**Background**

Riders of 8-speed road bicycles with two chainrings need a front derailleur: the device that moves the chain from one ring to the other while they pedal. Many frames have no fitting for one, so it must fasten to a plain, finished seat tube. Dealers want a single stock item for both common tube sizes. It is a mid-priced product, so cost matters, but so do looks and clean shifting.

**Goals**

- Fit seat tubes of 31.8 mm and 28.6 mm.
- Serve large rings of 50 to 56 teeth, with up to 16 fewer on the small ring. The rings are 7.5 mm apart about a chainline of 43.5 mm. The guide must reach 2 mm past the large ring.
- Guide a chain up to 7.3 mm wide, with at least 1.5 mm free on each side when centred, and tip less than 2 degrees over the shift.
- Need no more than 13 mm of cable and 60 N of pull for a full shift without a chain.
- Return to the small ring by itself against 15 N of cable drag.
- Let the owner set both ends of the travel with a screwdriver, and remove the chain without parting it.
- Weigh no more than 125 g.

**Constraints**

- The 1.2 mm cable comes from below, from a guide under the bottom bracket, 5 to 15 mm to the drive side of the frame's middle.
- It must survive 200 N of cable pull at the end of the travel, and 60 N of sideways chain force.
- Owners tighten its bolts to 5 N·m.
- It works in rain, road salt and grit, and gets only occasional grease.
- Volume is 150,000 a year.
- The maker is a bicycle-component works that forges, presses, machines and moulds. Its press tools cannot deep-press and fold the same piece of sheet.

## Design

**What the rings and the cable ask for**

The rings lie 39.75 and 47.25 mm from the frame's middle. With 2 mm of overshift, the cage must travel at least 9.5 mm. The heaviest load is not the chain's 60 N but a rider hauling 200 N on the cable after the cage has reached its stop. That force runs through every pivot, so it sizes them.

**Holding on to a bare tube**

A one-piece split ring would have to spread by nearly the tube's diameter to go on sideways, and a 3.5 mm aluminium ring would take a permanent set. Two loose halves with two bolts would work, but the fitter would have to hold both. I choose a band half forged in one with the body, and a second half that swings 99 degrees on a hinge and closes with one M5 bolt.

The bore is 31.8 mm, with 2 mm left between the lugs, so the bolt's whole pull squeezes the tube. Two plastic shims, 1.6 mm thick, bring the bore to 28.6 mm. That avoids a second body.

At 5 N·m the bolt pulls about 5 kN (5 / (0.2 × 0.005)). The grip along the tube is 2π × 5,000 × 0.1, about 3 kN, against 200 N of cable. The bolt is 23 mm from the tube's axis and the hinge 21.2 mm, so the hinge carries 5.4 kN. A hardened 4 mm dowel in double shear sees 5,400 / (2 × 12.6) = 215 MPa. Bending across the 8.2 mm tongue governs, at 5,400 × 8.2 / (8 × 6.3), about 880 MPa, which is why it must be hardened.

**Moving the cage without tipping it**

A single 20 mm lever would tip the cage by 32 degrees over the travel. A slide would keep it upright, but would expose a sliding fit to grit. Two equal links between body and cage form a parallelogram and keep it upright on simple pins.

The links are 20 mm between pins and hang straight down on the low stop. A swing of 32 degrees gives 20 × sin 32° = 10.6 mm sideways and 3.0 mm of rise. Links of 15 mm would need 45 degrees for the same travel and would lift the cage 4.4 mm. On the low stop the outer plate stands over the large ring, so the fitter sets its height there, and the rise only opens that gap.

The outer link turns on a 7 mm shouldered bolt, because it also carries the cable arm and hangs from one side of the body. The other three pivots have pins of 4.5 mm nominal, held at both ends. All are stainless 304 in reamed 6061-T6 bores.

**Cable arm and return spring**

The cable is pinched under a plate on the outer link's arm and leaves round a small post. Its lever is about 21.2 mm on the low stop and 21.6 mm on the high one. The full shift takes about 12.2 mm of cable. A longer arm would lighten the pull but use up more cable.

The post stands 19 mm inboard of the pivot. At 17.4 mm, and with the guide 15 mm out, the cable would clear the spring cover by only about 0.9 mm on the low stop, and a quarter turn out on the low screw would use that up. Still further along its groove, the post would bring the arm against the body too soon. As drawn they meet at about 38 degrees, which leaves the cage 1.7 mm past the high stop.

A torsion spring on the lower inner pin pushes cage and inner link back. It has 7.1 turns of 2 mm wire on a 9 mm mean diameter, which gives 206,000 × 2⁴ / (64 × 9 × 7.1) = 806 N·mm per radian. Wound 38 degrees at rest and 70 at the high stop, that is 0.53 to 0.98 N·m. I estimate 0.46 to 0.89 N·m once the legs give, or 22 to 41 N at the cable. An acetal cover centres the coil and shields it.

**Stops that the owner can reach**

Two M4 screws run down through the body onto milled stops on the inner link, 5.7 mm either side of its upper pin. One turn moves the cage 0.7 × 20 / 5.7, about 2.5 mm near the low stop. At 200 N of cable the high screw takes 200 × 21.6 / 5.7, about 760 N. A small spring under each head loads the thread.

**A cage in two pressings**

The inner plate needs a raised rib to push the chain up onto the large ring. The outer plate needs straps that fold across to the inner side. The press tools cannot do both in one piece, so there are two pressings of 1.5 mm S355, ordered in the cold-forming grade. A lapped joint would give the chain a step and trap water and plating acid. The edges are therefore butted, laser welded and polished flush.

The plates stand 12.2 mm apart, or 11.95 mm at a shallow swell that pushes the chain off the large ring. The inner plate hangs about 13 mm lower at the front, to reach a chain on the small ring. The two tails are joined by a screw, so that they can be parted to let the chain out.

**How the pieces are made**

- **Body, band and links** are closed-die forgings in 6061-T6 with 3 degrees of draft. Holes and working faces are machined afterwards, and both bores of a link are reamed in one holding. All are anodised.
- **Cage** is cut and folded in a progressive die, and the **inner plate** is blanked, pressed and pierced. After welding, the pin holes are reamed in line. The pair is then case hardened against chain wear, polished and chrome plated.
- **Pins and special bolts** are cold headed from stainless wire. The running journals are ground. The cable bolt's wire is drawn hard, to reach class 80.
- **Springs** are coiled from wire, and the return spring's legs are bent in the same run.
- **Shims and cover** are injection moulded, with walls of 0.8 to 1.6 mm.
- **Cable plate** is stamped and nickel plated. The **thrust washers** are cut from PET film.

The clamp bolt and washer, the hinge dowel, and the limit and tail screws are bought in standard sizes.

**Order of assembly**

1. Press one shim into the body. Put the inner link into its pocket and press in its pin.
2. Load the pivot bolt with washer, outer link and washer, and screw it home with thread locker.
3. Bring the finished cage up from below and rivet it to the outer link.
4. Push spring and cover in together from the inboard side, which winds the spring. A jig holds the parts in line while the long rivet goes through.
5. Fit the limit springs and screws, the cable plate and its bolt.
6. Add the band with its shim, the hinge dowel, and the clamp washer and bolt.

The inner link goes in before the spring because it only rests against the spring's hook, and nothing would hold it there.

**Check against the brief**

- **Both tube sizes:** met, at 31.8 and 28.6 mm.
- **Reach:** met. The cage's middle runs from 39.8 to 50.4 mm, where 49.25 mm is needed, and turning out the low screw takes it further inboard.
- **Ring sizes:** to be tested on 50 and 56 teeth and with the full 16-tooth difference.
- **Room for the chain:** met, with 2.3 mm each side at the swell.
- **Tipping:** met. The linkage adds none, and pin play allows less than 1 degree.
- **Cable travel:** met, at 12.2 mm.
- **Cable pull:** to be tested. I expect up to 48 N with pivot friction.
- **Return against 15 N of drag:** to be tested. About 18 N should remain on the low stop, which is little to spare. If it falls short, the spring must be wound further; the expected pull leaves 12 N for that.
- **Travel set by screwdriver:** met, by two slotted screws, at about 2.5 mm a turn near the low stop and 2.1 mm near the high one.
- **Chain removal:** to be tested. The tails must spring far enough apart.
- **Cable route:** met. With the guide 15 mm out the cable clears the spring cover by about 2 mm on the low stop. Half a turn out on the low screw leaves about 0.5 mm, and two thirds of a turn uses it up, so the fitting sheet must tell the fitter to keep a gap there.
- **200 N on the cable, 60 N from the chain:** to be tested. The cage may begin to yield locally at the bridge's front edge at about 200 N, so the 13.1 mm bridge must be widened or its corner radii enlarged, and the first cages then need a load test.
- **Bolts at 5 N·m:** met by the steel clamp bolt and by the stainless cable bolt. The cable bolt's pull alone gives 5,000 / 14.2 = 350 MPa, and the twist of tightening brings it to about 450 MPa. Common stainless would yield there, so this bolt is of class 80, which yields at 600 MPa; the clamp bolt, class 8.8 at least, yields at 640. The pivot bolt is common 304, set at 3 N·m, and would yield at 5, so it must become class 80 too. The lugs and knuckles still have to be worked out at 5 kN. The fitting sheet must state the torque.
- **Weather:** to be tested in salt spray, and the pivots for wear in grit with little grease.
- **Mass:** missed. I estimate 134 g with shims, 9 g over. The full-length shims, the strong hinge and lugs, and the 1.5 mm inner plate cost that weight. The inner plate must be thinner and the body and band slimmer; how far has to be worked out against the load tests and the clamp bolt's pull.
- **Volume:** not shown. Cycle times for the laser weld and the spring jig have to be worked out for 150,000 a year.
- **Cost:** not costed. The second pressing and its weld are the price of the press tools' limit.

**Still to be done**

The model below still needs the stronger bridge and pivot bolt, and has to lose the 9 g and be weighed again. That holds up its release, and so do the tests still open above.

design.py (build123d, millimetres) builds the pieces and their assembly, and ends with product, the parts list, where each made piece names the folder of its shop programs. Its other words: bodies: what moves as one, the first standing still; joins: how the copies of a body hold; joints: a tree, each at 0 in the pose drawn; after: joints that move first; holds_by: the pair that keeps a setting, or hand, or load; stops: copies that meet at the end of a range; loops: pins that close a linkage; springs: their two ends; order: each copy with the way it comes from, and how far; show: about six seconds of the product at work; stands: false if it is held, hung or bolted down; mounted: what a wall, door or bench holds; set: formed after fitting; comes_out: pulls right out; part_of: the larger machine; yearly: how many are made in a year; spec: the ratings, loads, sizes and flows of such a product. Part 1 of 2:

FILE: design.py
"""Front derailleur for a road double: band clamp, bottom pull, drawn on its low stop.
x points forward, y inboard, z up the seat tube; sizes count from the tube's axis at the middle of the band."""
from math import acos, asin, atan2, cos, degrees, hypot, radians, sin, sqrt, tan

from build123d import *

FLOOR = 82.7
DRAFT = 3
PLAY, END_PLAY = 0.05, 0.1  # running fits: off the shaft, and at each side of a link
KNURL = 0.06  # a knurled pin over its reamed hole
LEAD_IN, PIN_LEAD = 0.3, 0.1  # chamfers at a bore's mouth and on a pin's shoulder

# Parallelogram: pivots as (y, z)
LINK, SWING = 20, 32
OUTER_TOP, INNER_TOP = (-39, 8), (-26.6, -8.2)
OUTER_FOOT, INNER_FOOT = [(y, z - LINK) for y, z in (OUTER_TOP, INNER_TOP)]
PIVOT_D, PIN_D, TAIL_D = 7, 4.5, 3.5
RIVET_HEAD, RIVET_ROLL, RIVET_BORE, RIVET_HOLLOW = (6.5, 1.3), (5.5, 0.7), 2.2, 1.2
PIVOT_HEAD, PIVOT_SOCKET = (10, 2.8), (3, 4.5)
PITCH = {4: 0.7, 5: 0.8}
RECESS, RECESS_W, SLOT = (4.4, 2.3, 2), 1.1, (1.2, 1)  # cross recess ISO 4757 H2: across its mouth, across its floor, deep

# Clamp: seat tube 31.8, or 28.6 with the shims
TUBE_D, SMALL_TUBE_D = 31.8, 28.6
BAND_R, BAND_H, CROWN = 19.4, 8.1, 2.2
HINGE_R, HINGE_ANGLE, KNUCKLE_R = 21.2, -84, 5.1
HINGE_PIN_D, HINGE_PIN_L, HINGE_SEAT, HINGE_HOLE = 4, 16, 3.97, 4.1  # pressed into the fork, free in the tongue
TONGUE_H, FORK_H, HINGE_ROOM, DISC_R, RELIEF_R, FORK_ANGLE, SHOULDER_ANGLE = 4.1, 4.2, 5.5, 16, 6, 10, 200
ROUGH_BORE = (0, -2.5, -9.5)
SPLIT_ANGLE = 16  # the lugs' faces, turned from the y axis
LUG_GAP, LUG_TIP, BODY_LUG, BAND_LUG = 2, 28.5, 14.2, 10
CLAMP_Y, CLAMP_SEAT, CLAMP_SEAT_D, CLAMP_HOLE = 23, 7.5, 10.5, 5.5
CLAMP_TAP, CLAMP_DRILL = 10.2, 11.5  # full thread for the bolt until the lugs meet
SHIM_H, SHIM_ARC, PEG_D, PEG_TIGHT, PEG_L, PEG_HOLE = 14, 168, 2, 0.1, 1.3, 1.4
BAND_OPENS = 99

# Body; the head's outline seen from the rear (y, z) and from the side (x, z)
BODY_PARTING, BODY_REAR, REAR_EAR_X, BODY_EDGE, BODY_BLEND = -5.6, -13.8, -17.2, (0.8, 2.2), (2, 1.5)
HEAD = [(*OUTER_TOP, 5.7), (-38.6, -3.4, -5.5), (*INNER_TOP, 6.4), (-16.5, -6.5, 3.5), (-16.5, 6.5, 3.5)]
HEAD_SIDE = [(-2.5, 20, 0), (-2.5, 4, 9), (1.8, -5, 7), (1.8, -20, 0), (REAR_EAR_X, -20, 0), (REAR_EAR_X, -1, 2), (BODY_REAR, 1.8, 1.5), (BODY_REAR, 20, 0)]
RING_ROOT, KNUCKLE_ROOT = (-8.5, -16, 3.5), (-3, -21.1, 5.5)
POCKET_X, POCKET_BACK, POCKET_ROOF, POCKET_R = (-14, -5.6), -16.3, 0.3, 2.1
PIN_SEAT, PIN_TIP = 5.3, 4.5
PIVOT_THREAD, PIVOT_TAP, PIVOT_HOLE = 6.5, 8, 9.4
PIVOT_RELIEF = (5.1, 1)  # takes the bolt's unthreaded neck, so that its shoulder seats
LIMIT_X, LIMIT_L, LIMIT_HEAD = -8, 16, (7, 2.6)
LIMIT_SPRING_SEAT, LIMIT_BORE, LIMIT_SPRING = 6.5, 6, (0.6, 5.5)  # wire and outside
HEAD_ROOM_D, HEAD_ROOM_Z = 7.5, 11.5  # lets the high screw's head go down beside the boss
WASHER_BORE, WASHER_D, WASHER_T = 7.2, 10, 0.5

# Outer link
OUTER_PARTING, OUTER_EDGE = -19.9, 1.1
BOSS_R, FOOT_R, WAIST = 5.5, 4.8, (11.5, -10, -9)
BOSS_X, FOOT_X, WEB_X = (-26.1, -14.4), (-28.35, -13.35), (-22.6, -17)
ARM, ARM_ANGLE, ARM_R, ANCHOR_X = 16.7, 50, 6.3, -24.2
# A 1.2 mm cable leaves its groove round the post on the arm's horn, and runs down inboard of the spring cover
GROOVE_AT, GROOVE_ANGLE, GROOVE_D, GROOVE_DEPTH = 3.5, 45, 1.5, 0.5
POST_AT, POST_R, POST_H, HORN_R = 10.5, 1.6, 2.1, 3.3
PLATE_D, PLATE_T, PLATE_HOLE = 12.2, 1.5, 5.5
# The plate's tab lies in a notch between the horn and the arm's tip
TAB_W, TAB_L, TAB_R, TAB_AT, TAB_ANGLE = 3.5, 3.5, 0.8, 6.2, 20
NOTCH_W, NOTCH_AT, NOTCH_DEPTH, NOTCH_R, TIP_AT, TIP_R = 4.4, 5.8, 4, 1.3, 5.8, 2.4
ANCHOR_HEAD, ANCHOR_SOCKET, ANCHOR_L = (11, 8.8, 6.2), (5, 4), 8.5

# Inner link
INNER_PARTING, INNER_EDGE = -8.1, 0.8
HUB_X, EYE_X, HUB_R, EYE_R, SHANK_W = (-13.9, -5.7), (-10.5, -5.7), 3.6, 4.3, 7
STOP_LEVER, STOP_H, STOP_R, WING = 5.7, 6, 4, (5, 4.4, 2.4)  # a turn of a limit screw moves the cage 2.4

# Return spring in its cover, of patented wire EN 10270-1 DH
WIRE, COIL_R, COIL_PITCH, TURNS, PRELOAD = 2, 4.5, 2.1, 7, 38
LEG, HOOK_Z, HOOK_L, HOOK_R = 8.5, 9.5, 6, 2.2
COVER_D, COVER_L, COVER_WALL, COVER_LEAN = 14.3, 14.5, 1, 0.2
COVER_FLATS, COVER_BORE, SLEEVE_D = (5.5, 6.8), 11.6, 6.3  # flats toward the cage and the cable

# Cage; outlines are corners (x, z, radius)
SHEET, FOLD_R, TIGHT_R = 1.5, 1.8, 1.2
OUTER_FACE, INNER_FACE = -47.4, -32.2
BRIDGE_X, BRIDGE_TOP, EAR_W, TOWER_X = (-27.4, -14.3), -17.6, 8, (-27.9, -6.4)
SPAN, FOLD_Z = INNER_FACE - OUTER_FACE, BRIDGE_TOP - FOLD_R - SHEET
SEAM_Z, SEAM_NOTCH, NOSE_DROP = -37.5, 2.5, 3  # the inner plate is butted flush to the tower and the nose
TAIL_SCREW, TAIL_HEAD = (-84.9, -77.4), (9.4, 2.5)
TAIL_L, TAIL_HOLE, COLLAR_D, COLLAR_H = 5, 4.5, 6, 1.2
# Straps between the plates: start (x, z), direction, width, skew, lean, radius of the outer bend
BRIDGE = ((BRIDGE_X[0], FOLD_Z), 0, BRIDGE_X[1] - BRIDGE_X[0], 0, 0, FOLD_R)
NOSE = ((1.9, -24.9), -8, 4.6, 2.5, -6, FOLD_R)
TAIL = ((-92.9, -73.8), 140, 7.6, 0, 8, TIGHT_R)
# Shallow pressed troughs: middle (x, z), direction, length, width, depth
SWELL = ((-26, -32.5), 22, 16, 4.5, 0.25)
HOLLOW = ((-15.5, -42), 0, 28, 5, 0.5)
# The inner plate's chain face stands one thickness above its rim and tail
RIB_SLOPE, RIB_EDGE = 45, 2.5
RIB = [(-76.6, -76.4, 1.6), (-60.9, -64.6, 112), (-34.3, -52.8, 92), (-1.8, -49.2, 13), (9.3, -32, 5), (9.3, -22, 1),
       (-32.2, -22, 1), (-32.2, -45.3, 6), (-68.9, -63.8, 88), (-79.7, -72, 1.6)]
RAMP_AT, RAMP_SLOPE, CREASE_ANGLE, CREASE_SLOPE = (-30.5, -44.9), 8, -24, 25
SLOTS, SLOT_L, SLOT_W = [((-72.2, -69.5), 34), ((-61.4, -62.7), 30)], 9.4, 3.1


def polar(r, angle, centre=(0, 0)):
    return centre[0] + r * cos(radians(angle)), centre[1] + r * sin(radians(angle))


def strap_ends(strap, far=False):
    """Where a strap's bend begins on the outer plate, or on its flange at the far side."""
    start, angle, width, skew, lean, radius = strap
    near, other = [(r + SHEET) * tan(radians(45 + side * lean / 2)) for side, r in ((-1, radius), (1, TIGHT_R))]
    if far:
        start = polar(near + SPAN * tan(radians(lean)) - other, angle + 90, polar(skew, angle, start))
    return [start, polar(width, angle, start)]


def root(strap, far=False):
    return [(*p, 0) for p in strap_ends(strap, far)]


OUTER_PLATE = [*root(TAIL), (-70, -45.5, 160), (-33.3, -31.4, 16), (BRIDGE_X[0], -21.4, 1), *root(BRIDGE), (-13.2, -21.7, 1.8), *root(NOSE),
               (6.6, -26.1, 0.5), (11.7, -27.5, 1.3), (4, -38.6, 10), (-27, -38.8, 125), (-66.6, -51.9, 100)]
LUG_TOP, NOSE_END = INNER_FOOT[1] + EAR_W / 2, [polar(NOSE_DROP, NOSE[1] - 90, p) for p in strap_ends(NOSE, True)]
TOWER = [*root(BRIDGE, True), (BRIDGE_X[1], -22.5, 1.5), (TOWER_X[1], LUG_TOP, 0), (TOWER_X[1], SEAM_Z, 1), (TOWER_X[0], SEAM_Z, 1), (TOWER_X[0], LUG_TOP, 0)]
NOSE_FLANGE = [*root(NOSE, True), *[(*p, 0) for p in NOSE_END[::-1]]]
NOTCH_TOP = SEAM_Z + SEAM_NOTCH
INNER_PLATE = [(-81, -81.9, 4), (-59.9, -66.5, 110), (-33.8, -54.9, 90), (0, -51.4, 17), (10.5, -33.8, 4), (*polar(1.5, NOSE[1], NOSE_END[1]), 1),
               (*polar(-1, NOSE[1], NOSE_END[0]), 1), (-0.5, SEAM_Z, 2), (TOWER_X[1] + 3, SEAM_Z, 1), (TOWER_X[1] + 2.5, NOTCH_TOP, 1),
               (TOWER_X[0] - 2.5, NOTCH_TOP, 1), (-31.5, -42.6, 6), (-70, -62, 90), (-83.3, -72, 3), (-89.8, -73.6, 3), (-89.8, -80, 4), (-86, -83, 3)]
TAIL_TAB = [*root(TAIL, True), (-80.3, -72.8, 4.2), (-80.3, -81.9, 3.8), (-85.6, -81.9, 3.5)]

HINGE = polar(HINGE_R, HINGE_ANGLE)
BAND_HINGE = polar(HINGE_R, HINGE_ANGLE - SPLIT_ANGLE)
FORK_DISC, TONGUE_DISC = polar(DISC_R - HINGE_ROOM, FORK_ANGLE, HINGE), polar(DISC_R - HINGE_ROOM, SHOULDER_ANGLE, BAND_HINGE)
TONGUE_RELIEF = polar(KNUCKLE_R + RELIEF_R, 90, BAND_HINGE)  # lets the tongue roll past the tube
ANCHOR = polar(ARM, ARM_ANGLE)
POST = polar(POST_AT, GROOVE_ANGLE - 90, polar(GROOVE_AT - GROOVE_D / 2 - POST_R, GROOVE_ANGLE, ANCHOR))
LIMITS = [(LIMIT_X, INNER_TOP[0] + side * STOP_LEVER) for side in (1, -1)]  # low, high
LIMIT_TOP = INNER_TOP[1] + STOP_H + LIMIT_L
EAR_X = (BRIDGE_X[0] - TIGHT_R, BRIDGE_X[1] + TIGHT_R)
LUG_X = (TOWER_X[0] - TIGHT_R, TOWER_X[1] + TIGHT_R)
COVER_X = LUG_X[0] + 0.1
COIL_X = COVER_X + COVER_WALL + WIRE / 2 + 0.2
HOOK = (SHANK_W / 2 + WIRE / 2, HOOK_Z)
LEG_ANGLE = degrees(atan2(*HOOK) + asin(COIL_R / hypot(*HOOK)))
HOOK_LEG = (hypot(*HOOK) ** 2 - COIL_R ** 2) ** 0.5
LEG_LEAN = degrees(atan2(INNER_FOOT[0] - INNER_FACE - WIRE / 2 - COIL_R, LEG))
LEG_TIP = Vector(0, *polar(-LEG, 90 - LEG_LEAN, polar(COIL_R, 180 - LEG_LEAN)))
COIL_TURNS = TURNS + (LEG_ANGLE - LEG_LEAN) / 360
SHOULDER = BODY_REAR - BOSS_X[0] + WASHER_T + END_PLAY
FOOT = (Align.CENTER, Align.CENTER, Align.MIN)
REARWARD, FORWARD = (0, -90, 0), (0, 90, 0)


def rounded(corners):
    """A face from corners (u, v, radius)."""
    with BuildSketch() as face:
        with BuildLine():
            FilletPolyline([c[:2] for c in corners], radius=[c[2] for c in corners], close=True)
        make_face()
    face = face.face()
    return face if face.normal_at().Z > 0 else -face


def belt(circles):
    """A face wrapped anticlockwise round circles (u, v, radius); a negative radius is a hollow."""
    runs = []
    for (u, v, r), (p, q, s) in zip(circles, circles[1:] + circles[:1]):
        out = degrees(atan2(q - v, p - u) - acos((r - s) / hypot(p - u, q - v)))
        runs.append((polar(r, out, (u, v)), polar(s, out, (p, q)), polar(1, out + 90)))
    with BuildSketch() as face:
        with BuildLine():
            for (start, end, way), following in zip(runs, runs[1:] + runs[:1]):
                Line(start, end)
                TangentArc(end, following[0], tangent=way)
        make_face()
    return face.face()


def drafted(profile, parting, reach):
    """A (y, z) profile drawn both ways along x from the parting plane."""
    with BuildPart() as lump:
        with BuildSketch(Plane.YZ.offset(parting)):
            add(profile)
        extrude(amount=reach, taper=DRAFT)
        mirror(about=Plane.YZ.offset(parting))
    return lump.part


def rims(part):
    """The sharp edges of a part, without its parting line."""
    normals = {}
    for face in part.faces():
        for edge in face.edges():
            normals.setdefault(edge, []).append(face.normal_at(edge @ 0.5))
    return [edge for edge, (first, *others) in normals.items() if others and first.get_angle(others[0]) > 15]


def rod(diameter, x, at=(0, 0)):
    """A cylinder along x, from x[0] to x[1]."""
    return Solid.make_cylinder(diameter / 2, x[1] - x[0], Plane((x[0], *at), z_dir=(1, 0, 0)))


def lead_in(diameter, at, way):
    """The chamfer at a bore's mouth."""
    return Solid.make_cone(diameter / 2 + LEAD_IN, diameter / 2 - LEAD_IN, 2 * LEAD_IN, Plane(at, z_dir=way))


def bore(diameter, x, at=(0, 0)):
    """A bore along x with a lead-in at each end."""
    return rod(diameter, x, at) + [lead_in(diameter, (end, *at), (way, 0, 0)) for end, way in zip(x, (1, -1))]


def drilled(diameter, depth, at, way):
    """The room that a 140 degree drill leaves."""
    with BuildPart() as hole:
        with BuildSketch(Plane.XZ):
            Polygon((0, -3), (diameter / 2, -3), (diameter / 2, depth), (0, depth + diameter / 2 * tan(radians(20))), align=None)
        revolve(axis=Axis.Z)
    return Plane(at, z_dir=way) * hole.part


def turned(corners):
    """A piece revolved about z from corners (r, z, radius)."""
    with BuildPart() as piece:
        with BuildSketch(Plane.XZ):
            add(rounded(corners))
        revolve(axis=Axis.Z)
    return piece.part


def crowned(circles, parting, straight=()):
    """A band half before it is bored: crowned outside, but hardly on the straight circles, with draft on both edges."""
    with BuildPart() as half:
        for z, less in ((-BAND_H - 0.2, CROWN), (0, 0), (BAND_H + 0.2, CROWN)):
            with BuildSketch(Plane.XY.offset(z)):
                add(belt([(x, y, r - less) for x, y, r in circles] + [(x, y, r - less / 5) for x, y, r in straight]))
        loft()
        with BuildSketch(Plane.XZ):
            edge = BAND_H - 40 * tan(radians(DRAFT))
            with Locations((parting, 0)):
                add(rounded([(-40, -edge, 0), (0, -BAND_H, 20), (40, -edge, 0), (40, edge, 0), (0, BAND_H, 20), (-40, edge, 0)]))
        extrude(amount=40, both=True, mode=Mode.INTERSECT)
        fillet(rims(half.part), 1)
    return half.part


def lug(reach, turn=0):
    """The circles that outline a clamp lug, from the ring out and on past the split."""
    side = reach / abs(reach)
    hollow = (reach + side * 5, sqrt((BAND_R + 5.5) ** 2 - (abs(reach) + 5) ** 2), -5)
    circles = [hollow, (reach - side * 3.5, LUG_TIP - 3.5, 3.5), (-side * 8, LUG_TIP - 2.5, 3.5)]
    return [(*polar(hypot(x, y), degrees(atan2(y, x)) + turn), r) for x, y, r in circles]


def body_forging():
    with BuildPart() as body:
        add(drafted(belt(HEAD), BODY_PARTING, 13))
        with BuildSketch(Plane.XZ):
            add(rounded(HEAD_SIDE))
        extrude(amount=50, mode=Mode.INTERSECT)
        fillet([edge for edge in rims(body.part) if edge.center().X < BODY_PARTING], BODY_EDGE[0])
        fillet(rims(body.part), BODY_EDGE[1])
        # The band half and the hinge's knuckle flow out of the head
        add(crowned([*lug(-BODY_LUG, SPLIT_ANGLE)[::-1], (0, 0, BAND_R), RING_ROOT], BODY_PARTING, [ROUGH_BORE]))
        fillet(body.edges(Select.NEW), BODY_BLEND[0])
        add(crowned([], BODY_PARTING, [KNUCKLE_ROOT, (*HINGE, KNUCKLE_R)]))
        fillet(body.edges(Select.NEW), BODY_BLEND[1])
    return body.part


def split_room(side):
    """What lies beyond a lug's face, in the band's own axes."""
    return Pos(side * (LUG_GAP / 2 - 20) - 20, 0, -20) * Solid.make_box(40, 50, 40)


def make_body():
    lug_axes = Rot(Z=SPLIT_ANGLE)
    with BuildPart() as body:
        add(body_forging())
        Cylinder(TUBE_D / 2, 40, mode=Mode.SUBTRACT)
        add(lug_axes * split_room(-1), mode=Mode.SUBTRACT)
        # Pocket for the inner link
        with BuildSketch(Plane.XY.offset(POCKET_ROOF)):
            with Locations((sum(POCKET_X) / 2, POCKET_BACK - 12)):
                RectangleRounded(POCKET_X[1] - POCKET_X[0], 24, POCKET_R)
        extrude(amount=-20, mode=Mode.SUBTRACT)
        # Fork for the band's tongue
        with Locations(FORK_DISC):
            Cylinder(DISC_R, 2 * FORK_H, mode=Mode.SUBTRACT)
        add(drilled(HINGE_SEAT, HINGE_PIN_L + 1, (*HINGE, BAND_H), (0, 0, -1)), mode=Mode.SUBTRACT)
        # Pivots
        add(drilled(4.2, PIVOT_HOLE, (BODY_REAR, *OUTER_TOP), (1, 0, 0)), mode=Mode.SUBTRACT)
        add(rod(5, (BODY_REAR, BODY_REAR + PIVOT_TAP), OUTER_TOP), mode=Mode.SUBTRACT)
        add(drilled(*PIVOT_RELIEF, (BODY_REAR, *OUTER_TOP), (1, 0, 0)), mode=Mode.SUBTRACT)
        add(rod(PIN_D, (REAR_EAR_X, POCKET_X[0]), INNER_TOP), mode=Mode.SUBTRACT)
        add(lead_in(PIN_D, (REAR_EAR_X, *INNER_TOP), (1, 0, 0)), mode=Mode.SUBTRACT)
        add(drilled(TAIL_D, PIN_SEAT, (POCKET_X[1], *INNER_TOP), (1, 0, 0)), mode=Mode.SUBTRACT)
        # Limit screws, M4, and their springs' seats
        with Locations(Pos(Z=LIMIT_SPRING_SEAT)), Locations(*LIMITS):
            Cylinder(2, 2 * LIMIT_SPRING_SEAT, mode=Mode.SUBTRACT)
            Cylinder(LIMIT_BORE / 2, 10, align=FOOT, mode=Mode.SUBTRACT)
        with Locations((*LIMITS[1], HEAD_ROOM_Z)):
            Cylinder(HEAD_ROOM_D / 2, 5, align=FOOT, mode=Mode.SUBTRACT)
        # Clamp thread, M5, and the shim's peg
        add(lug_axes * drilled(4.2, CLAMP_DRILL, (-LUG_GAP / 2, CLAMP_Y, 0), (-1, 0, 0)), mode=Mode.SUBTRACT)
        add(lug_axes * rod(5, (-LUG_GAP / 2 - CLAMP_TAP, 0), (CLAMP_Y, 0)), mode=Mode.SUBTRACT)
        add(lug_axes * drilled(PEG_D, PEG_HOLE, (-TUBE_D / 2, 0, 0), (-1, 0, 0)), mode=Mode.SUBTRACT)
    return body.part


def band_forging():
    return crowned([(0, 0, BAND_R), *lug(BAND_LUG)], BAND_HINGE[0], [ROUGH_BORE, (*BAND_HINGE, KNUCKLE_R)])


def make_band():
    with BuildPart() as band:
        add(band_forging())
        Cylinder(TUBE_D / 2, 40, mode=Mode.SUBTRACT)
        with Locations(TONGUE_RELIEF):
            Cylinder(RELIEF_R, 40, mode=Mode.SUBTRACT)
        add(split_room(1), mode=Mode.SUBTRACT)
        add(Pos(BAND_HINGE) * Rot(Y=90) * bore(HINGE_HOLE, (-TONGUE_H, TONGUE_H)), mode=Mode.SUBTRACT)
        with Locations((*TONGUE_DISC, TONGUE_H + 3), (*TONGUE_DISC, -TONGUE_H - 3)):
            Cylinder(DISC_R, 6, mode=Mode.SUBTRACT)
        add(rod(CLAMP_HOLE, (0, 12), (CLAMP_Y, 0)), mode=Mode.SUBTRACT)
        add(rod(CLAMP_SEAT_D, (CLAMP_SEAT, 20), (CLAMP_Y, 0)), mode=Mode.SUBTRACT)
        add(drilled(PEG_D, PEG_HOLE, (TUBE_D / 2, 0, 0), (1, 0, 0)), mode=Mode.SUBTRACT)
    return band.part


def make_shim():
    with BuildPart() as shim:
        with BuildSketch(Plane.XZ.rotated((0, 0, -SHIM_ARC / 2))):
            with Locations((SMALL_TUBE_D / 2, 0)):
                Rectangle((TUBE_D - SMALL_TUBE_D) / 2, SHIM_H, align=(Align.MIN, Align.CENTER))
        revolve(axis=Axis.Z, revolution_arc=SHIM_ARC)
        add(rod(PEG_D + PEG_TIGHT, (TUBE_D / 2 - 1, TUBE_D / 2 + PEG_L)))
        chamfer(shim.faces().sort_by(Axis.X)[-1].edges(), 0.2)
    return shim.part

def outer_link_forging():
    arm = [(*POST, HORN_R), (*polar(TIP_AT, GROOVE_ANGLE, ANCHOR), TIP_R), (*ANCHOR, ARM_R)]
    with BuildPart() as widths:
        with BuildSketch(Plane((0, 0, 0), x_dir=(1, 0, 0), z_dir=(0, *polar(1, ARM_ANGLE + 90)))):
            add(rounded([(WEB_X[1], -40, 0), (WEB_X[1], 40, 0), (ANCHOR_X, 40, 0), (ANCHOR_X, 11.4, 1.5), (WEB_X[0], 9.8, 1.5), (WEB_X[0], -40, 0)]))
        extrude(amount=40, both=True)
        for x, radius, z in ((BOSS_X, BOSS_R, 0), (FOOT_X, FOOT_R, -LINK)):
            half = [(0, x[0], 0), (radius + 0.3, x[0], 1.4), (radius + 3, OUTER_PARTING, 0), (radius + 0.3, x[1], 1.4), (0, x[1], 0)]
            add(Pos(Z=z) * Rot(0, 90, -90) * turned(half))
            fillet(widths.edges(Select.NEW), 2.8)
    with BuildPart() as link:
        add(drafted(belt([(0, -LINK, FOOT_R), WAIST, *arm, (0, 0, BOSS_R)]), OUTER_PARTING, 10))
        add(widths.part, mode=Mode.INTERSECT)
        fillet(rims(link.part), OUTER_EDGE)
        post = [(0, -1, 0), (POST_R, -1, 0), (POST_R - (POST_H + 1) * tan(radians(DRAFT)), POST_H, 0.8), (0, POST_H, 0)]
        add(Location((ANCHOR_X, *POST), REARWARD) * turned(post))
        fillet(link.edges(Select.NEW), 0.4)
    return link.part


def make_outer_link():
    with BuildPart() as link:
        add(outer_link_forging())
        add(bore(PIVOT_D, BOSS_X), mode=Mode.SUBTRACT)
        add(bore(PIN_D, FOOT_X, (0, -LINK)), mode=Mode.SUBTRACT)
        add(rod(5, (ANCHOR_X, WEB_X[1]), ANCHOR), mode=Mode.SUBTRACT)
        with BuildSketch(Plane((ANCHOR_X + GROOVE_DEPTH - GROOVE_D / 2, *polar(GROOVE_AT, GROOVE_ANGLE, ANCHOR)), z_dir=(0, *polar(1, GROOVE_ANGLE + 90)))):
            Circle(GROOVE_D / 2)
        extrude(amount=POST_AT + HORN_R, both=True, mode=Mode.SUBTRACT)
        with BuildSketch(Plane.YZ.offset(ANCHOR_X)):
            with Locations(polar(NOTCH_AT + 3, TAB_ANGLE, ANCHOR)):
                RectangleRounded(6, NOTCH_W, NOTCH_R, rotation=TAB_ANGLE)
        extrude(amount=NOTCH_DEPTH, mode=Mode.SUBTRACT)
    return link.part


def wings(lever, height, radius):
    """Circles on the inner link: one under the low screw as drawn, one under the high screw after the swing."""
    return [(*polar(side * lever, turn, polar(height, turn + 90)), radius) for side, turn in ((1, 0), (-1, SWING))]


STOPS = wings(STOP_LEVER, STOP_H - STOP_R, STOP_R)


def inner_link_forging():
    neck = SHANK_W / 2 + 5
    circles = [(0, -LINK, EYE_R), (neck, -LINK + 5.5, -5), (neck, -6, -5), *wings(*WING), (-neck, -8.5, -5), (-neck, -LINK + 5.5, -5)]
    with BuildPart() as link:
        add(drafted(belt(circles), INNER_PARTING, EYE_X[1] - INNER_PARTING))
        fillet(rims(link.part), INNER_EDGE)
        with BuildSketch(Plane.YZ.offset(EYE_X[0])):
            Circle(HUB_R)
        extrude(amount=HUB_X[0] - EYE_X[0], taper=DRAFT)
        fillet(rims(link.part), 0.4)
    return link.part


def make_inner_link():
    with BuildPart() as link:
        add(inner_link_forging())
        # The stops are milled square and crowned, so that each screw's flat tip bears right across
        with BuildSketch(Plane.YZ):
            add(belt([*STOPS, (0, -LINK, 10)]))
        extrude(amount=-20, mode=Mode.INTERSECT)
        add(bore(PIN_D, HUB_X), mode=Mode.SUBTRACT)
        add(bore(PIN_D, EYE_X, (0, -LINK)), mode=Mode.SUBTRACT)
    return link.part


def folded_strap(strap):
    """The web that crosses from the outer plate, with its two bends."""
    (x, z), angle, width, skew, lean, radius = strap
    along = Vector(cos(radians(angle)), 0, sin(radians(angle)))
    near, far, turns = radius + SHEET, TIGHT_R + SHEET, [tan(radians(45 + side * lean / 2)) for side in (-1, 1)]
    tops = [near * turns[0], near * turns[0] + SPAN * tan(radians(lean))]
    feet = [0, tops[1] - far * turns[1]]
    with BuildPart() as fold:
        with BuildSketch(Plane((x, OUTER_FACE, z), x_dir=(0, 1, 0), z_dir=along)):
            add(rounded([(0, -5, 0), (0, tops[0], near), (SPAN, tops[1], far), (SPAN, -5, 0), (SPAN - SHEET, -5, 0),
                         (SPAN - SHEET, tops[1] - SHEET * turns[1], TIGHT_R), (SHEET, tops[0] - SHEET * turns[0], radius), (SHEET, -5, 0)]))
            Polygon((0, feet[0]), (SHEET, feet[0]), (SPAN - SHEET, feet[1]), (SPAN, feet[1]), (SPAN, 9), (0, 9), align=None, mode=Mode.INTERSECT)
        extrude(amount=20, both=True)
        with BuildSketch(Plane((x, OUTER_FACE, z), x_dir=along, z_dir=along.cross(Vector(0, 1, 0)))):
            side = [(0, 0), (0, near), (skew, SPAN - far), (skew, SPAN)]
            Polygon(*[(u + width, w) for u, w in side], *side[::-1], align=None)
        extrude(amount=9, both=True, mode=Mode.INTERSECT)
    return fold.part


def ear(height):
    """An ear bent up along y from the edge x = 0 of a face z = 0, with its hole's axis at that height."""
    with BuildPart() as tab:
        with BuildSketch(Plane.XZ):
            with Locations((-5, 15 + TIGHT_R)):
                RectangleRounded(10 + 2 * (TIGHT_R + SHEET), 30 + 2 * (TIGHT_R + SHEET), TIGHT_R + SHEET)
                RectangleRounded(10 + 2 * TIGHT_R, 30 + 2 * TIGHT_R, TIGHT_R, mode=Mode.SUBTRACT)
        extrude(amount=EAR_W, both=True)
        with BuildSketch(Plane.YZ):
            with Locations((0, height - 10)):
                SlotCenterToCenter(20, EAR_W, rotation=90)
        extrude(amount=5, mode=Mode.INTERSECT)
    return tab.part


def trough(shape, grown=0):
    """The round-ended bar that presses a trough into a face z = 0; grown by the sheet, it is the bulge behind."""
    at, angle, length, width, depth = shape
    radius = (width ** 2 / 4 + depth ** 2) / (2 * depth)
    with BuildPart() as bar:
        with BuildSketch():
            SlotCenterToCenter(length - width, 2 * (radius + grown))
            split(bisect_by=Plane.XZ)
        revolve(axis=Axis.X)
    return Location((*at, radius - depth), (0, 0, angle)) * bar.part


def make_cage():
    outside = Plane.XZ.offset(-OUTER_FACE)
    with BuildPart() as cage:
        with BuildSketch(outside):
            add(rounded(OUTER_PLATE))
        extrude(amount=-SHEET)
        # The swell that pushes the chain off the large ring
        add(outside * split(trough(SWELL, SHEET), Plane.XY.offset(-SHEET / 2), Keep.BOTTOM, mode=Mode.PRIVATE))
        add(outside * trough(SWELL), mode=Mode.SUBTRACT)
        for strap, flange in ((BRIDGE, TOWER), (NOSE, NOSE_FLANGE), (TAIL, TAIL_TAB)):
            add(folded_strap(strap))
            with BuildSketch(Plane.XZ.offset(-INNER_FACE)):
                add(rounded(flange))
            extrude(amount=SHEET)
        # Ears on the bridge, and lugs on the inner flange
        for side, ear_x, lug_x in zip((-1, 1), BRIDGE_X, TOWER_X):
            add(Plane((ear_x, OUTER_FOOT[0], BRIDGE_TOP), x_dir=(side, 0, 0), z_dir=(0, 0, 1)) * ear(OUTER_FOOT[1] - BRIDGE_TOP))
            add(Plane((lug_x, INNER_FACE, INNER_FOOT[1]), x_dir=(side, 0, 0), z_dir=(0, 1, 0)) * ear(INNER_FOOT[0] - INNER_FACE))
        for at, x in ((OUTER_FOOT, EAR_X), (INNER_FOOT, LUG_X)):
            add(rod(TAIL_D, (x[0] - SHEET, x[0]), at), mode=Mode.SUBTRACT)
            add(rod(PIN_D, (x[1], x[1] + SHEET), at), mode=Mode.SUBTRACT)
            add(lead_in(PIN_D, (x[1] + SHEET, *at), (-1, 0, 0)), mode=Mode.SUBTRACT)
        with BuildSketch(Plane.XZ.offset(-INNER_FACE)):
            with Locations(TAIL_SCREW):
                Circle(TAIL_HOLE / 2)
        extrude(amount=SHEET, mode=Mode.SUBTRACT)
    return cage.part


def relief(depth):
    """All that lies behind the inner plate's chain face (depth 0) or its back (depth SHEET); z points to the chain."""
    slope = radians(RIB_SLOPE)
    with BuildPart() as ramp:  # a facet that falls away below the hollow, and ends in a slanting crease
        for angle, fall, mode in ((180, RAMP_SLOPE, Mode.ADD), (CREASE_ANGLE, CREASE_SLOPE, Mode.INTERSECT)):
            with BuildSketch(Plane((*RAMP_AT, SHEET), x_dir=(*polar(1, angle + 90), 0), z_dir=(*polar(1, angle), 0))):
                Polygon(polar(-2, -fall), polar(30, -fall), (30, 3), (-2, 3), align=None)
            extrude(amount=50, both=True, mode=mode)
    with BuildPart() as form:
        with BuildSketch():
            add(rounded(RIB))
            offset(amount=SHEET / tan(slope) - depth * tan(slope / 2))
        extrude(amount=SHEET, taper=90 - RIB_SLOPE)
        with Locations((-40, -52, -4)):
            Box(130, 86, 8)
        fillet([e for e in rims(form.part) if abs(e.center().Z) < 0.1 and e.length < 70], RIB_EDGE - SHEET + depth)
        fillet([e for e in rims(form.part) if e.center().Z > 0.1], RIB_EDGE - depth)
        add(ramp.part & Pos(Z=0.5) * Box(200, 200, 5, align=FOOT, mode=Mode.PRIVATE), mode=Mode.SUBTRACT)
        add(Pos(Z=SHEET + depth) * trough(HOLLOW, depth), mode=Mode.SUBTRACT)
    return Pos(Z=-depth) * form.part


def make_inner_plate():  # a pressing of its own, butt welded to the cage
    with BuildPart() as plate:
        add(relief(0))
        add(relief(SHEET), mode=Mode.SUBTRACT)
        with BuildSketch():
            add(rounded(INNER_PLATE))
            add(rounded(TOWER), mode=Mode.SUBTRACT)
            for at, angle in SLOTS:
                with Locations(at):
                    SlotOverall(SLOT_L, SLOT_W, rotation=angle, mode=Mode.SUBTRACT)
        extrude(amount=5, both=True, mode=Mode.INTERSECT)
        # Drawn collar, tapped M4 for the tail screw
        with Locations((*TAIL_SCREW, -SHEET - COLLAR_H)):
            Cylinder(COLLAR_D / 2, COLLAR_H, align=FOOT)
            Cylinder(2, 5, align=FOOT, mode=Mode.SUBTRACT)
    return plate.part


def make_cable_plate():
    bend = TAB_AT - TAB_R
    with BuildPart() as plate:
        with BuildSketch():
            Circle(PLATE_D / 2)
            with Locations((bend + 1, 0)):
                Rectangle(2, PLATE_D, mode=Mode.SUBTRACT)
            Circle(PLATE_HOLE / 2, mode=Mode.SUBTRACT)
        extrude(amount=PLATE_T)
        with BuildSketch(Plane.XZ):
            add(rounded([(bend - 1, PLATE_T, 0), (bend - 1, 0, 0), (TAB_AT, 0, TAB_R), (TAB_AT, -TAB_L, 0),
                         (TAB_AT + PLATE_T, -TAB_L, 0), (TAB_AT + PLATE_T, PLATE_T, TAB_R + PLATE_T)]))
        extrude(amount=TAB_W / 2, both=True)
    return plate.part


def thread_blank(diameter):
    """The diameter that a thread is rolled from."""
    return diameter - 0.65 * PITCH[diameter]


def shank(diameter, length, z=0):
    """Corners of a rolled thread below a shoulder at z, from its tip up."""
    r, neck, pitch = diameter / 2, thread_blank(diameter) / 2, PITCH[diameter]
    return [(0, z - length, 0), (r - 0.5, z - length, 0), (r, z - length + 0.5, 0), (r, z - pitch, 0), (neck, z - pitch, 0), (neck, z, 0)]


def plain_shank(diameter, length):
    """Corners of a standard screw's shank, from its tip up."""
    return [*shank(diameter, length)[:3], (diameter / 2, 0, 0)]


def socket_mouth(across, top):
    """Corners of the countersink round a hexagon socket."""
    return [(0.6 * across, top, 0), (0.48 * across, top - 0.1 * across, 0), (0, top - 0.1 * across, 0)]


PIVOT_R, PIN_R = (PIVOT_D - PLAY) / 2, (PIN_D - PLAY) / 2
PIVOT_BOLT = [*shank(5, PIVOT_THREAD, -SHOULDER), (PIVOT_R - PIN_LEAD, -SHOULDER, 0), (PIVOT_R, 2 * PIN_LEAD - SHOULDER, 0), (PIVOT_R, 0, 0),
              (PIVOT_HEAD[0] / 2, 0, 0.3), (PIVOT_HEAD[0] / 2, 1.4, 1), (2.8, PIVOT_HEAD[1], 2.5), *socket_mouth(PIVOT_SOCKET[0], PIVOT_HEAD[1])]
ANCHOR_BOLT = [*shank(5, ANCHOR_L), (ANCHOR_HEAD[0] / 2, 0, 0.3), (ANCHOR_HEAD[0] / 2, 0.8, 0),
               (ANCHOR_HEAD[1] / 2, ANCHOR_HEAD[2], 0.5), *socket_mouth(ANCHOR_SOCKET[0], ANCHOR_HEAD[2])]
INNER_PIN = [(0, -PIN_TIP, 0), (TAIL_D / 2 - 0.3, -PIN_TIP, 0), ((TAIL_D + KNURL) / 2, -PIN_TIP + 0.6, 0), ((TAIL_D + KNURL) / 2, 0, 0),
             (PIN_R - PIN_LEAD, 0, 0), (PIN_R, 2 * PIN_LEAD, 0), (PIN_R, POCKET_X[1] - REAR_EAR_X, 0.4), (0, POCKET_X[1] - REAR_EAR_X, 0)]


def socket_bolt(corners, across, depth):
    with BuildPart() as bolt:
        add(turned(corners))
        with BuildSketch(Plane.XY.offset(max(z for _, z, _ in corners))):
            RegularPolygon(across / 2, 6, major_radius=False)
        extrude(amount=-depth, mode=Mode.SUBTRACT)
    return bolt.part


def cross_screw(corners):
    """A screw with a slot and a tapered cross recess."""
    top, (mouth, floor, depth) = corners[-1][1], RECESS
    with BuildPart() as recess:
        with BuildSketch():
            with PolarLocations(0, 2, angular_range=180):
                Rectangle(mouth, RECESS_W)
            RegularPolygon(1.5 * RECESS_W, 4)
        extrude(amount=-2 * depth)
        add(turned([(0, -depth - 0.4, 0), (floor / 2, -depth, 0), (mouth / 2, 0, 0), (0, 0, 0)]), mode=Mode.INTERSECT)
    with BuildPart() as screw:
        add(turned(corners))
        with Locations((0, 0, top)):
            add(recess.part, mode=Mode.SUBTRACT)
            Box(12, SLOT[0], 2 * SLOT[1], mode=Mode.SUBTRACT)
    return screw.part


def make_pivot_bolt():
    return socket_bolt(PIVOT_BOLT, *PIVOT_SOCKET)


def make_anchor_bolt():
    return socket_bolt(ANCHOR_BOLT, *ANCHOR_SOCKET)


def make_limit_screw():  # JIS B 1111 pan head, M4
    return cross_screw([*plain_shank(4, LIMIT_L), (LIMIT_HEAD[0] / 2, 0, 0.3), (LIMIT_HEAD[0] / 2, LIMIT_HEAD[1], 1.3), (0, LIMIT_HEAD[1], 0)])


def make_tail_screw():  # JIS B 1111 truss head, M4
    return cross_screw([*plain_shank(4, TAIL_L), (TAIL_HEAD[0] / 2, 0, 0.2), (TAIL_HEAD[0] / 2, 0.8, 0.5), (2.2, TAIL_HEAD[1], 5), (0, TAIL_HEAD[1], 0)])


def rivet_body(cheeks):
    """Corners of a cage pin from its shoulder to the top of its head; cheeks: the inner faces that it spans."""
    length = cheeks[1] - cheeks[0] + SHEET
    return [((TAIL_D - PLAY) / 2, -length, 0), (PIN_R - PIN_LEAD, -length, 0), (PIN_R, 2 * PIN_LEAD - length, 0), (PIN_R, 0, 0),
            (RIVET_HEAD[0] / 2, 0, 0), (RIVET_HEAD[0] / 2, 0.6, 0.3), (1.5, RIVET_HEAD[1], 5), (0, RIVET_HEAD[1], 0)]


def rivet(cheeks):
    body = rivet_body(cheeks)
    seat, roll, high = body[0][1] - SHEET, RIVET_ROLL[0] / 2, RIVET_ROLL[1]
    return turned([(0, seat + RIVET_HOLLOW, 0), (RIVET_BORE / 2, seat + RIVET_HOLLOW, 0), (RIVET_BORE / 2, seat - high, 0.9),
                   (roll, seat - high, 0.6), (roll, seat, 0), (body[0][0], seat, 0), *body])


def make_outer_rivet():
    return rivet(EAR_X)


def make_spring_rivet():
    return rivet(LUG_X)


def make_inner_pin():
    return turned(INNER_PIN)


def make_hinge_pin():  # ISO 8734 dowel
    r, end = HINGE_PIN_D / 2, HINGE_PIN_L / 2
    return turned([(0, -end, 0), (r - 0.2, -end, 0), (r, 0.6 - end, 0), (r, end, 0.3), (0, end, 0)])


def ring(bore, outside, height):
    with BuildPart() as piece:
        with BuildSketch():
            Circle(outside / 2)
            Circle(bore / 2, mode=Mode.SUBTRACT)
        extrude(amount=height)
    return piece.part


def make_thrust_washer():
    return ring(WASHER_BORE, WASHER_D, WASHER_T)


def make_limit_spring():
    return ring(LIMIT_SPRING[1] - 2 * LIMIT_SPRING[0], LIMIT_SPRING[1], LIMIT_TOP - LIMIT_SPRING_SEAT)


def make_return_spring():
    """Coiled about x; the first leg lies on the cage's tower, the hook behind the inner link."""
    with BuildPart() as spring:
        axes = Plane((0, 0, 0), x_dir=(0, *polar(1, 180 - LEG_LEAN)), z_dir=(1, 0, 0))
        coil = axes * Edge.make_helix(COIL_PITCH, COIL_PITCH * COIL_TURNS, COIL_R, lefthand=True)
        with BuildLine() as path:
            leg = Line(LEG_TIP, coil @ 0)
            add([coil.trim(turn / TURNS, (turn + 1) / TURNS) for turn in range(TURNS)])
            corner = Vector(COIL_PITCH * COIL_TURNS, *HOOK)
            FilletPolyline(coil @ 1, corner, corner + (HOOK_L, 0, 0), radius=HOOK_R)
        with BuildSketch(Plane(LEG_TIP, z_dir=leg % 0)):
            Circle(WIRE / 2)
        sweep(path=path.wire(), is_frenet=True)
    return spring.part


def cover_outside():
    with BuildPart() as cup:
        with BuildSketch(Plane.XY.offset(COVER_L)):
            Circle(COVER_D / 2)
            with Locations((COVER_FLATS[0], 0)):
                Rectangle(sum(COVER_FLATS), COVER_D + 2, align=(Align.MAX, Align.CENTER), mode=Mode.INTERSECT)
        extrude(amount=-COVER_L, taper=degrees(COVER_LEAN / COVER_L))
        fillet(cup.faces().sort_by(Axis.Z)[0].edges(), 0.6)
    return cup.part


SLEEVE_L = EYE_X[0] - 0.3 - COVER_X
COVER_HOLE = [(0, 0, 0), (PIN_D / 2 + COVER_LEAN, 0, 0), (PIN_D / 2, SLEEVE_L, 0), (0, SLEEVE_L, 0)]


def make_spring_cover():
    """A cup with a sleeve for the coil inside it, open toward +z. The cage closes its slot, where the spring's leg leaves."""
    with BuildPart() as cover:
        add(cover_outside())
        add(turned([(0, COVER_WALL, 0), (COVER_BORE / 2, COVER_WALL, 0.3), (COVER_BORE / 2 + COVER_LEAN, COVER_L, 0), (0, COVER_L, 0)]), mode=Mode.SUBTRACT)
        with BuildSketch(Plane.XY.offset(COVER_WALL)):
            with Locations((COIL_R - WIRE / 2 - 0.2, -3.7)):
                Rectangle(5, 12, align=Align.MIN)
        extrude(amount=COVER_L, taper=-0.6, mode=Mode.SUBTRACT)
        add(turned([(0, COVER_WALL, 0), (SLEEVE_D / 2 + COVER_LEAN / 2, COVER_WALL, 0), (SLEEVE_D / 2 - COVER_LEAN / 2, SLEEVE_L, 0), (0, SLEEVE_L, 0)]))
        add(turned(COVER_HOLE), mode=Mode.SUBTRACT)
    return cover.part


def make_clamp_bolt():  # ISO 4762 M5 x 16
    return socket_bolt([(0, -16, 0), (1.9, -16, 0), (2.5, -15.4, 0), (2.5, 0, 0), (4.25, 0, 0), (4.25, 5, 0.5), (0, 5, 0)], 4, 2.75)


def make_clamp_washer():  # ISO 7089 M5
    return ring(5.3, 10, 1)


def spot(x, y, z):
    return [x, y, z + FLOOR]


def place(x, y, z, *turn):
    return Location(spot(x, y, z), turn or (0, 0, 0))

BAND_AXES = place(0, 0, 0, 0, 0, SPLIT_ANGLE)
CLAMP_WAY = [*polar(1, SPLIT_ANGLE), 0]
ANCHOR_AT = (OUTER_TOP[0] + ANCHOR[0], OUTER_TOP[1] + ANCHOR[1])

if __name__ == "__main__":
    shim, washer, limit_screw, limit_spring = make_shim(), make_thrust_washer(), make_limit_screw(), make_limit_spring()
    assembly = Compound(children=[
        place(0, 0, 0) * make_body(),  # Body-1
        BAND_AXES * make_band(),  # Band-1
        *[BAND_AXES * Rot(Z=angle) * shim for angle in (180, 0)],  # Shim
        place(*HINGE, 0) * make_hinge_pin(),  # Hinge pin-1
        BAND_AXES * Location((CLAMP_SEAT, CLAMP_Y, 0), FORWARD) * make_clamp_washer(),  # Clamp washer-1
        BAND_AXES * Location((CLAMP_SEAT + 1, CLAMP_Y, 0), FORWARD) * make_clamp_bolt(),  # Clamp bolt-1
        place(0, *OUTER_TOP) * make_outer_link(),  # Outer link-1
        *[place(x, *OUTER_TOP, *REARWARD) * washer for x in (BODY_REAR, BOSS_X[0] - END_PLAY)],  # Thrust washer
        place(BODY_REAR - SHOULDER, *OUTER_TOP, *REARWARD) * make_pivot_bolt(),  # Pivot bolt-1
        place(ANCHOR_X, *ANCHOR_AT, 0, -90, 90 - TAB_ANGLE) * make_cable_plate(),  # Cable plate-1
        place(ANCHOR_X - PLATE_T, *ANCHOR_AT, *REARWARD) * make_anchor_bolt(),  # Anchor bolt-1
        place(0, *INNER_TOP) * make_inner_link(),  # Inner link-1
        place(POCKET_X[1], *INNER_TOP, *REARWARD) * make_inner_pin(),  # Inner pin-1
        *[place(*at, LIMIT_SPRING_SEAT) * limit_spring for at in LIMITS],  # Limit spring
        *[place(*at, LIMIT_TOP, 0, 0, 40) * limit_screw for at in LIMITS],  # Limit screw
        place(0, 0, 0) * make_cage(),  # Cage-1
        place(0, INNER_FACE, 0, 90, 0, 0) * make_inner_plate(),  # Inner plate-1
        place(TAIL_SCREW[0], INNER_FACE - SHEET, TAIL_SCREW[1], 90, 0, -20) * make_tail_screw(),  # Tail screw-1
        place(EAR_X[1] + SHEET, *OUTER_FOOT, *FORWARD) * make_outer_rivet(),  # Outer rivet-1
        place(LUG_X[1] + SHEET, *INNER_FOOT, *FORWARD) * make_spring_rivet(),  # Spring rivet-1
        place(COIL_X, *INNER_FOOT) * make_return_spring(),  # Return spring-1
        place(COVER_X, *INNER_FOOT, 0, 90, -90) * make_spring_cover(),  # Spring cover-1
    ])


def thread(d, start, way, length, male=False):
    return {"male": male, "d": d, "pitch": PITCH[d], "from": list(start), "to": list(Vector(start) + Vector(way) * length)}


def rolled(d, length, z=0):
    return [thread(d, (0, 0, z - length), (0, 0, 1), length - PITCH[d], True)]


# The cage's strip is the cold-forming grade S355MC (EN 10149-2), which bears its tight bends
ALLOY, POLISHED, CAGE_STEEL, STAINLESS = "aluminium 6061-T6", "polished aluminium", "structural steel S355", "stainless steel 304"
product = {
    "name": "Front derailleur",
    "yearly": 150000,
    "pieces": {
        "Body": {"folder": "body", "material": ALLOY, "finish": POLISHED, "threads": [
            thread(5, (BODY_REAR + PIVOT_RELIEF[1], *OUTER_TOP), (1, 0, 0), PIVOT_TAP - PIVOT_RELIEF[1]),
            *[thread(4, (*at, POCKET_ROOF), (0, 0, 1), LIMIT_SPRING_SEAT - POCKET_ROOF) for at in LIMITS]]},
        "Band": {"folder": "band", "material": ALLOY, "finish": POLISHED},
        "Shim": {"folder": "shim", "material": "PA6-GF30", "finish": "black plastic"},
        "Outer link": {"folder": "outer_link", "material": ALLOY, "finish": POLISHED,
                       "threads": [thread(5, (ANCHOR_X, *ANCHOR), (1, 0, 0), WEB_X[1] - ANCHOR_X)]},
        "Inner link": {"folder": "inner_link", "material": ALLOY, "finish": "aluminium"},
        "Cage": {"folder": "cage", "material": CAGE_STEEL, "finish": "chrome"},
        "Inner plate": {"folder": "inner_plate", "material": CAGE_STEEL, "finish": "chrome",
                        "threads": [thread(4, (*TAIL_SCREW, 0), (0, 0, -1), SHEET + COLLAR_H)]},
        "Cable plate": {"folder": "cable_plate", "material": "steel DC01", "finish": "nickel"},
        "Pivot bolt": {"folder": "pivot_bolt", "material": STAINLESS, "finish": "stainless steel", "threads": rolled(5, PIVOT_THREAD, -SHOULDER)},
        "Anchor bolt": {"folder": "anchor_bolt", "material": "stainless steel 304, class 80", "finish": "stainless steel", "threads": rolled(5, ANCHOR_L)},
        "Inner pin": {"folder": "inner_pin", "material": STAINLESS, "finish": "stainless steel"},
        "Outer rivet": {"folder": "outer_rivet", "material": STAINLESS, "finish": "stainless steel", "set": True},
        "Spring rivet": {"folder": "spring_rivet", "material": STAINLESS, "finish": "stainless steel", "set": True},
        "Return spring": {"folder": "return_spring", "material": "spring steel", "finish": "zinc steel"},
        "Limit spring": {"folder": "limit_spring", "material": STAINLESS, "finish": "stainless steel"},
        "Spring cover": {"folder": "spring_cover", "material": "acetal (POM)", "finish": "grey plastic"},
        "Thrust washer": {"folder": "thrust_washer", "material": "PET", "finish": "dark grey plastic"},
        "Clamp bolt": {"bought": "ISO4762 M5x16", "finish": "zinc steel"},
        "Clamp washer": {"bought": "ISO7089 M5"},
        "Limit screw": {"bought": "pan head screw M4 x 16, cross recess and slot, stainless A2, JIS B 1111", "material": STAINLESS,
                        "finish": "stainless steel", "threads": [thread(4, (0, 0, 0), (0, 0, -1), LIMIT_L, True)]},
        "Tail screw": {"bought": "truss head screw M4 x 5, cross recess and slot, stainless A2, JIS B 1111", "material": STAINLESS,
                       "finish": "stainless steel", "threads": [thread(4, (0, 0, 0), (0, 0, -1), TAIL_L, True)]},
        "Hinge pin": {"bought": "hardened dowel pin 4 m6 x 16, stainless C1, ISO 8734", "material": "stainless steel 420, hardened", "finish": "stainless steel"},
    },
    "bodies": {
        "frame": ["Body-1"],
        "outer link": ["Outer link-1", "Cable plate-1"],
        "inner link": ["Inner link-1"],
        "cage": ["Cage-1", "Inner plate-1", "Tail screw-1", "Outer rivet-1", "Spring rivet-1", "Spring cover-1"],
        "band": ["Band-1", "Shim-2"],
        "clamp bolt": ["Clamp bolt-1", "Clamp washer-1"],
        "anchor bolt": ["Anchor bolt-1"],
        "low screw": ["Limit screw-1"],
        "high screw": ["Limit screw-2"],
    },
    "joins": [
        ["Inner plate-1", "Cage-1", "weld"],  # laser butt seams under the tower and the nose, polished flush
        ["Outer rivet-1", "Cage-1", "stake"],
        ["Spring rivet-1", "Cage-1", "stake"],
        ["Inner pin-1", "Body-1", "press"],  # knurled
        ["Hinge pin-1", "Body-1", "press"],
        ["Pivot bolt-1", "Body-1", "glue"],  # screwed home on its shoulder at 3 Nm with thread locker
        ["Shim-1", "Body-1", "press"],  # by their pegs; pulled out for a 31.8 tube
        ["Shim-2", "Band-1", "press"],
    ],
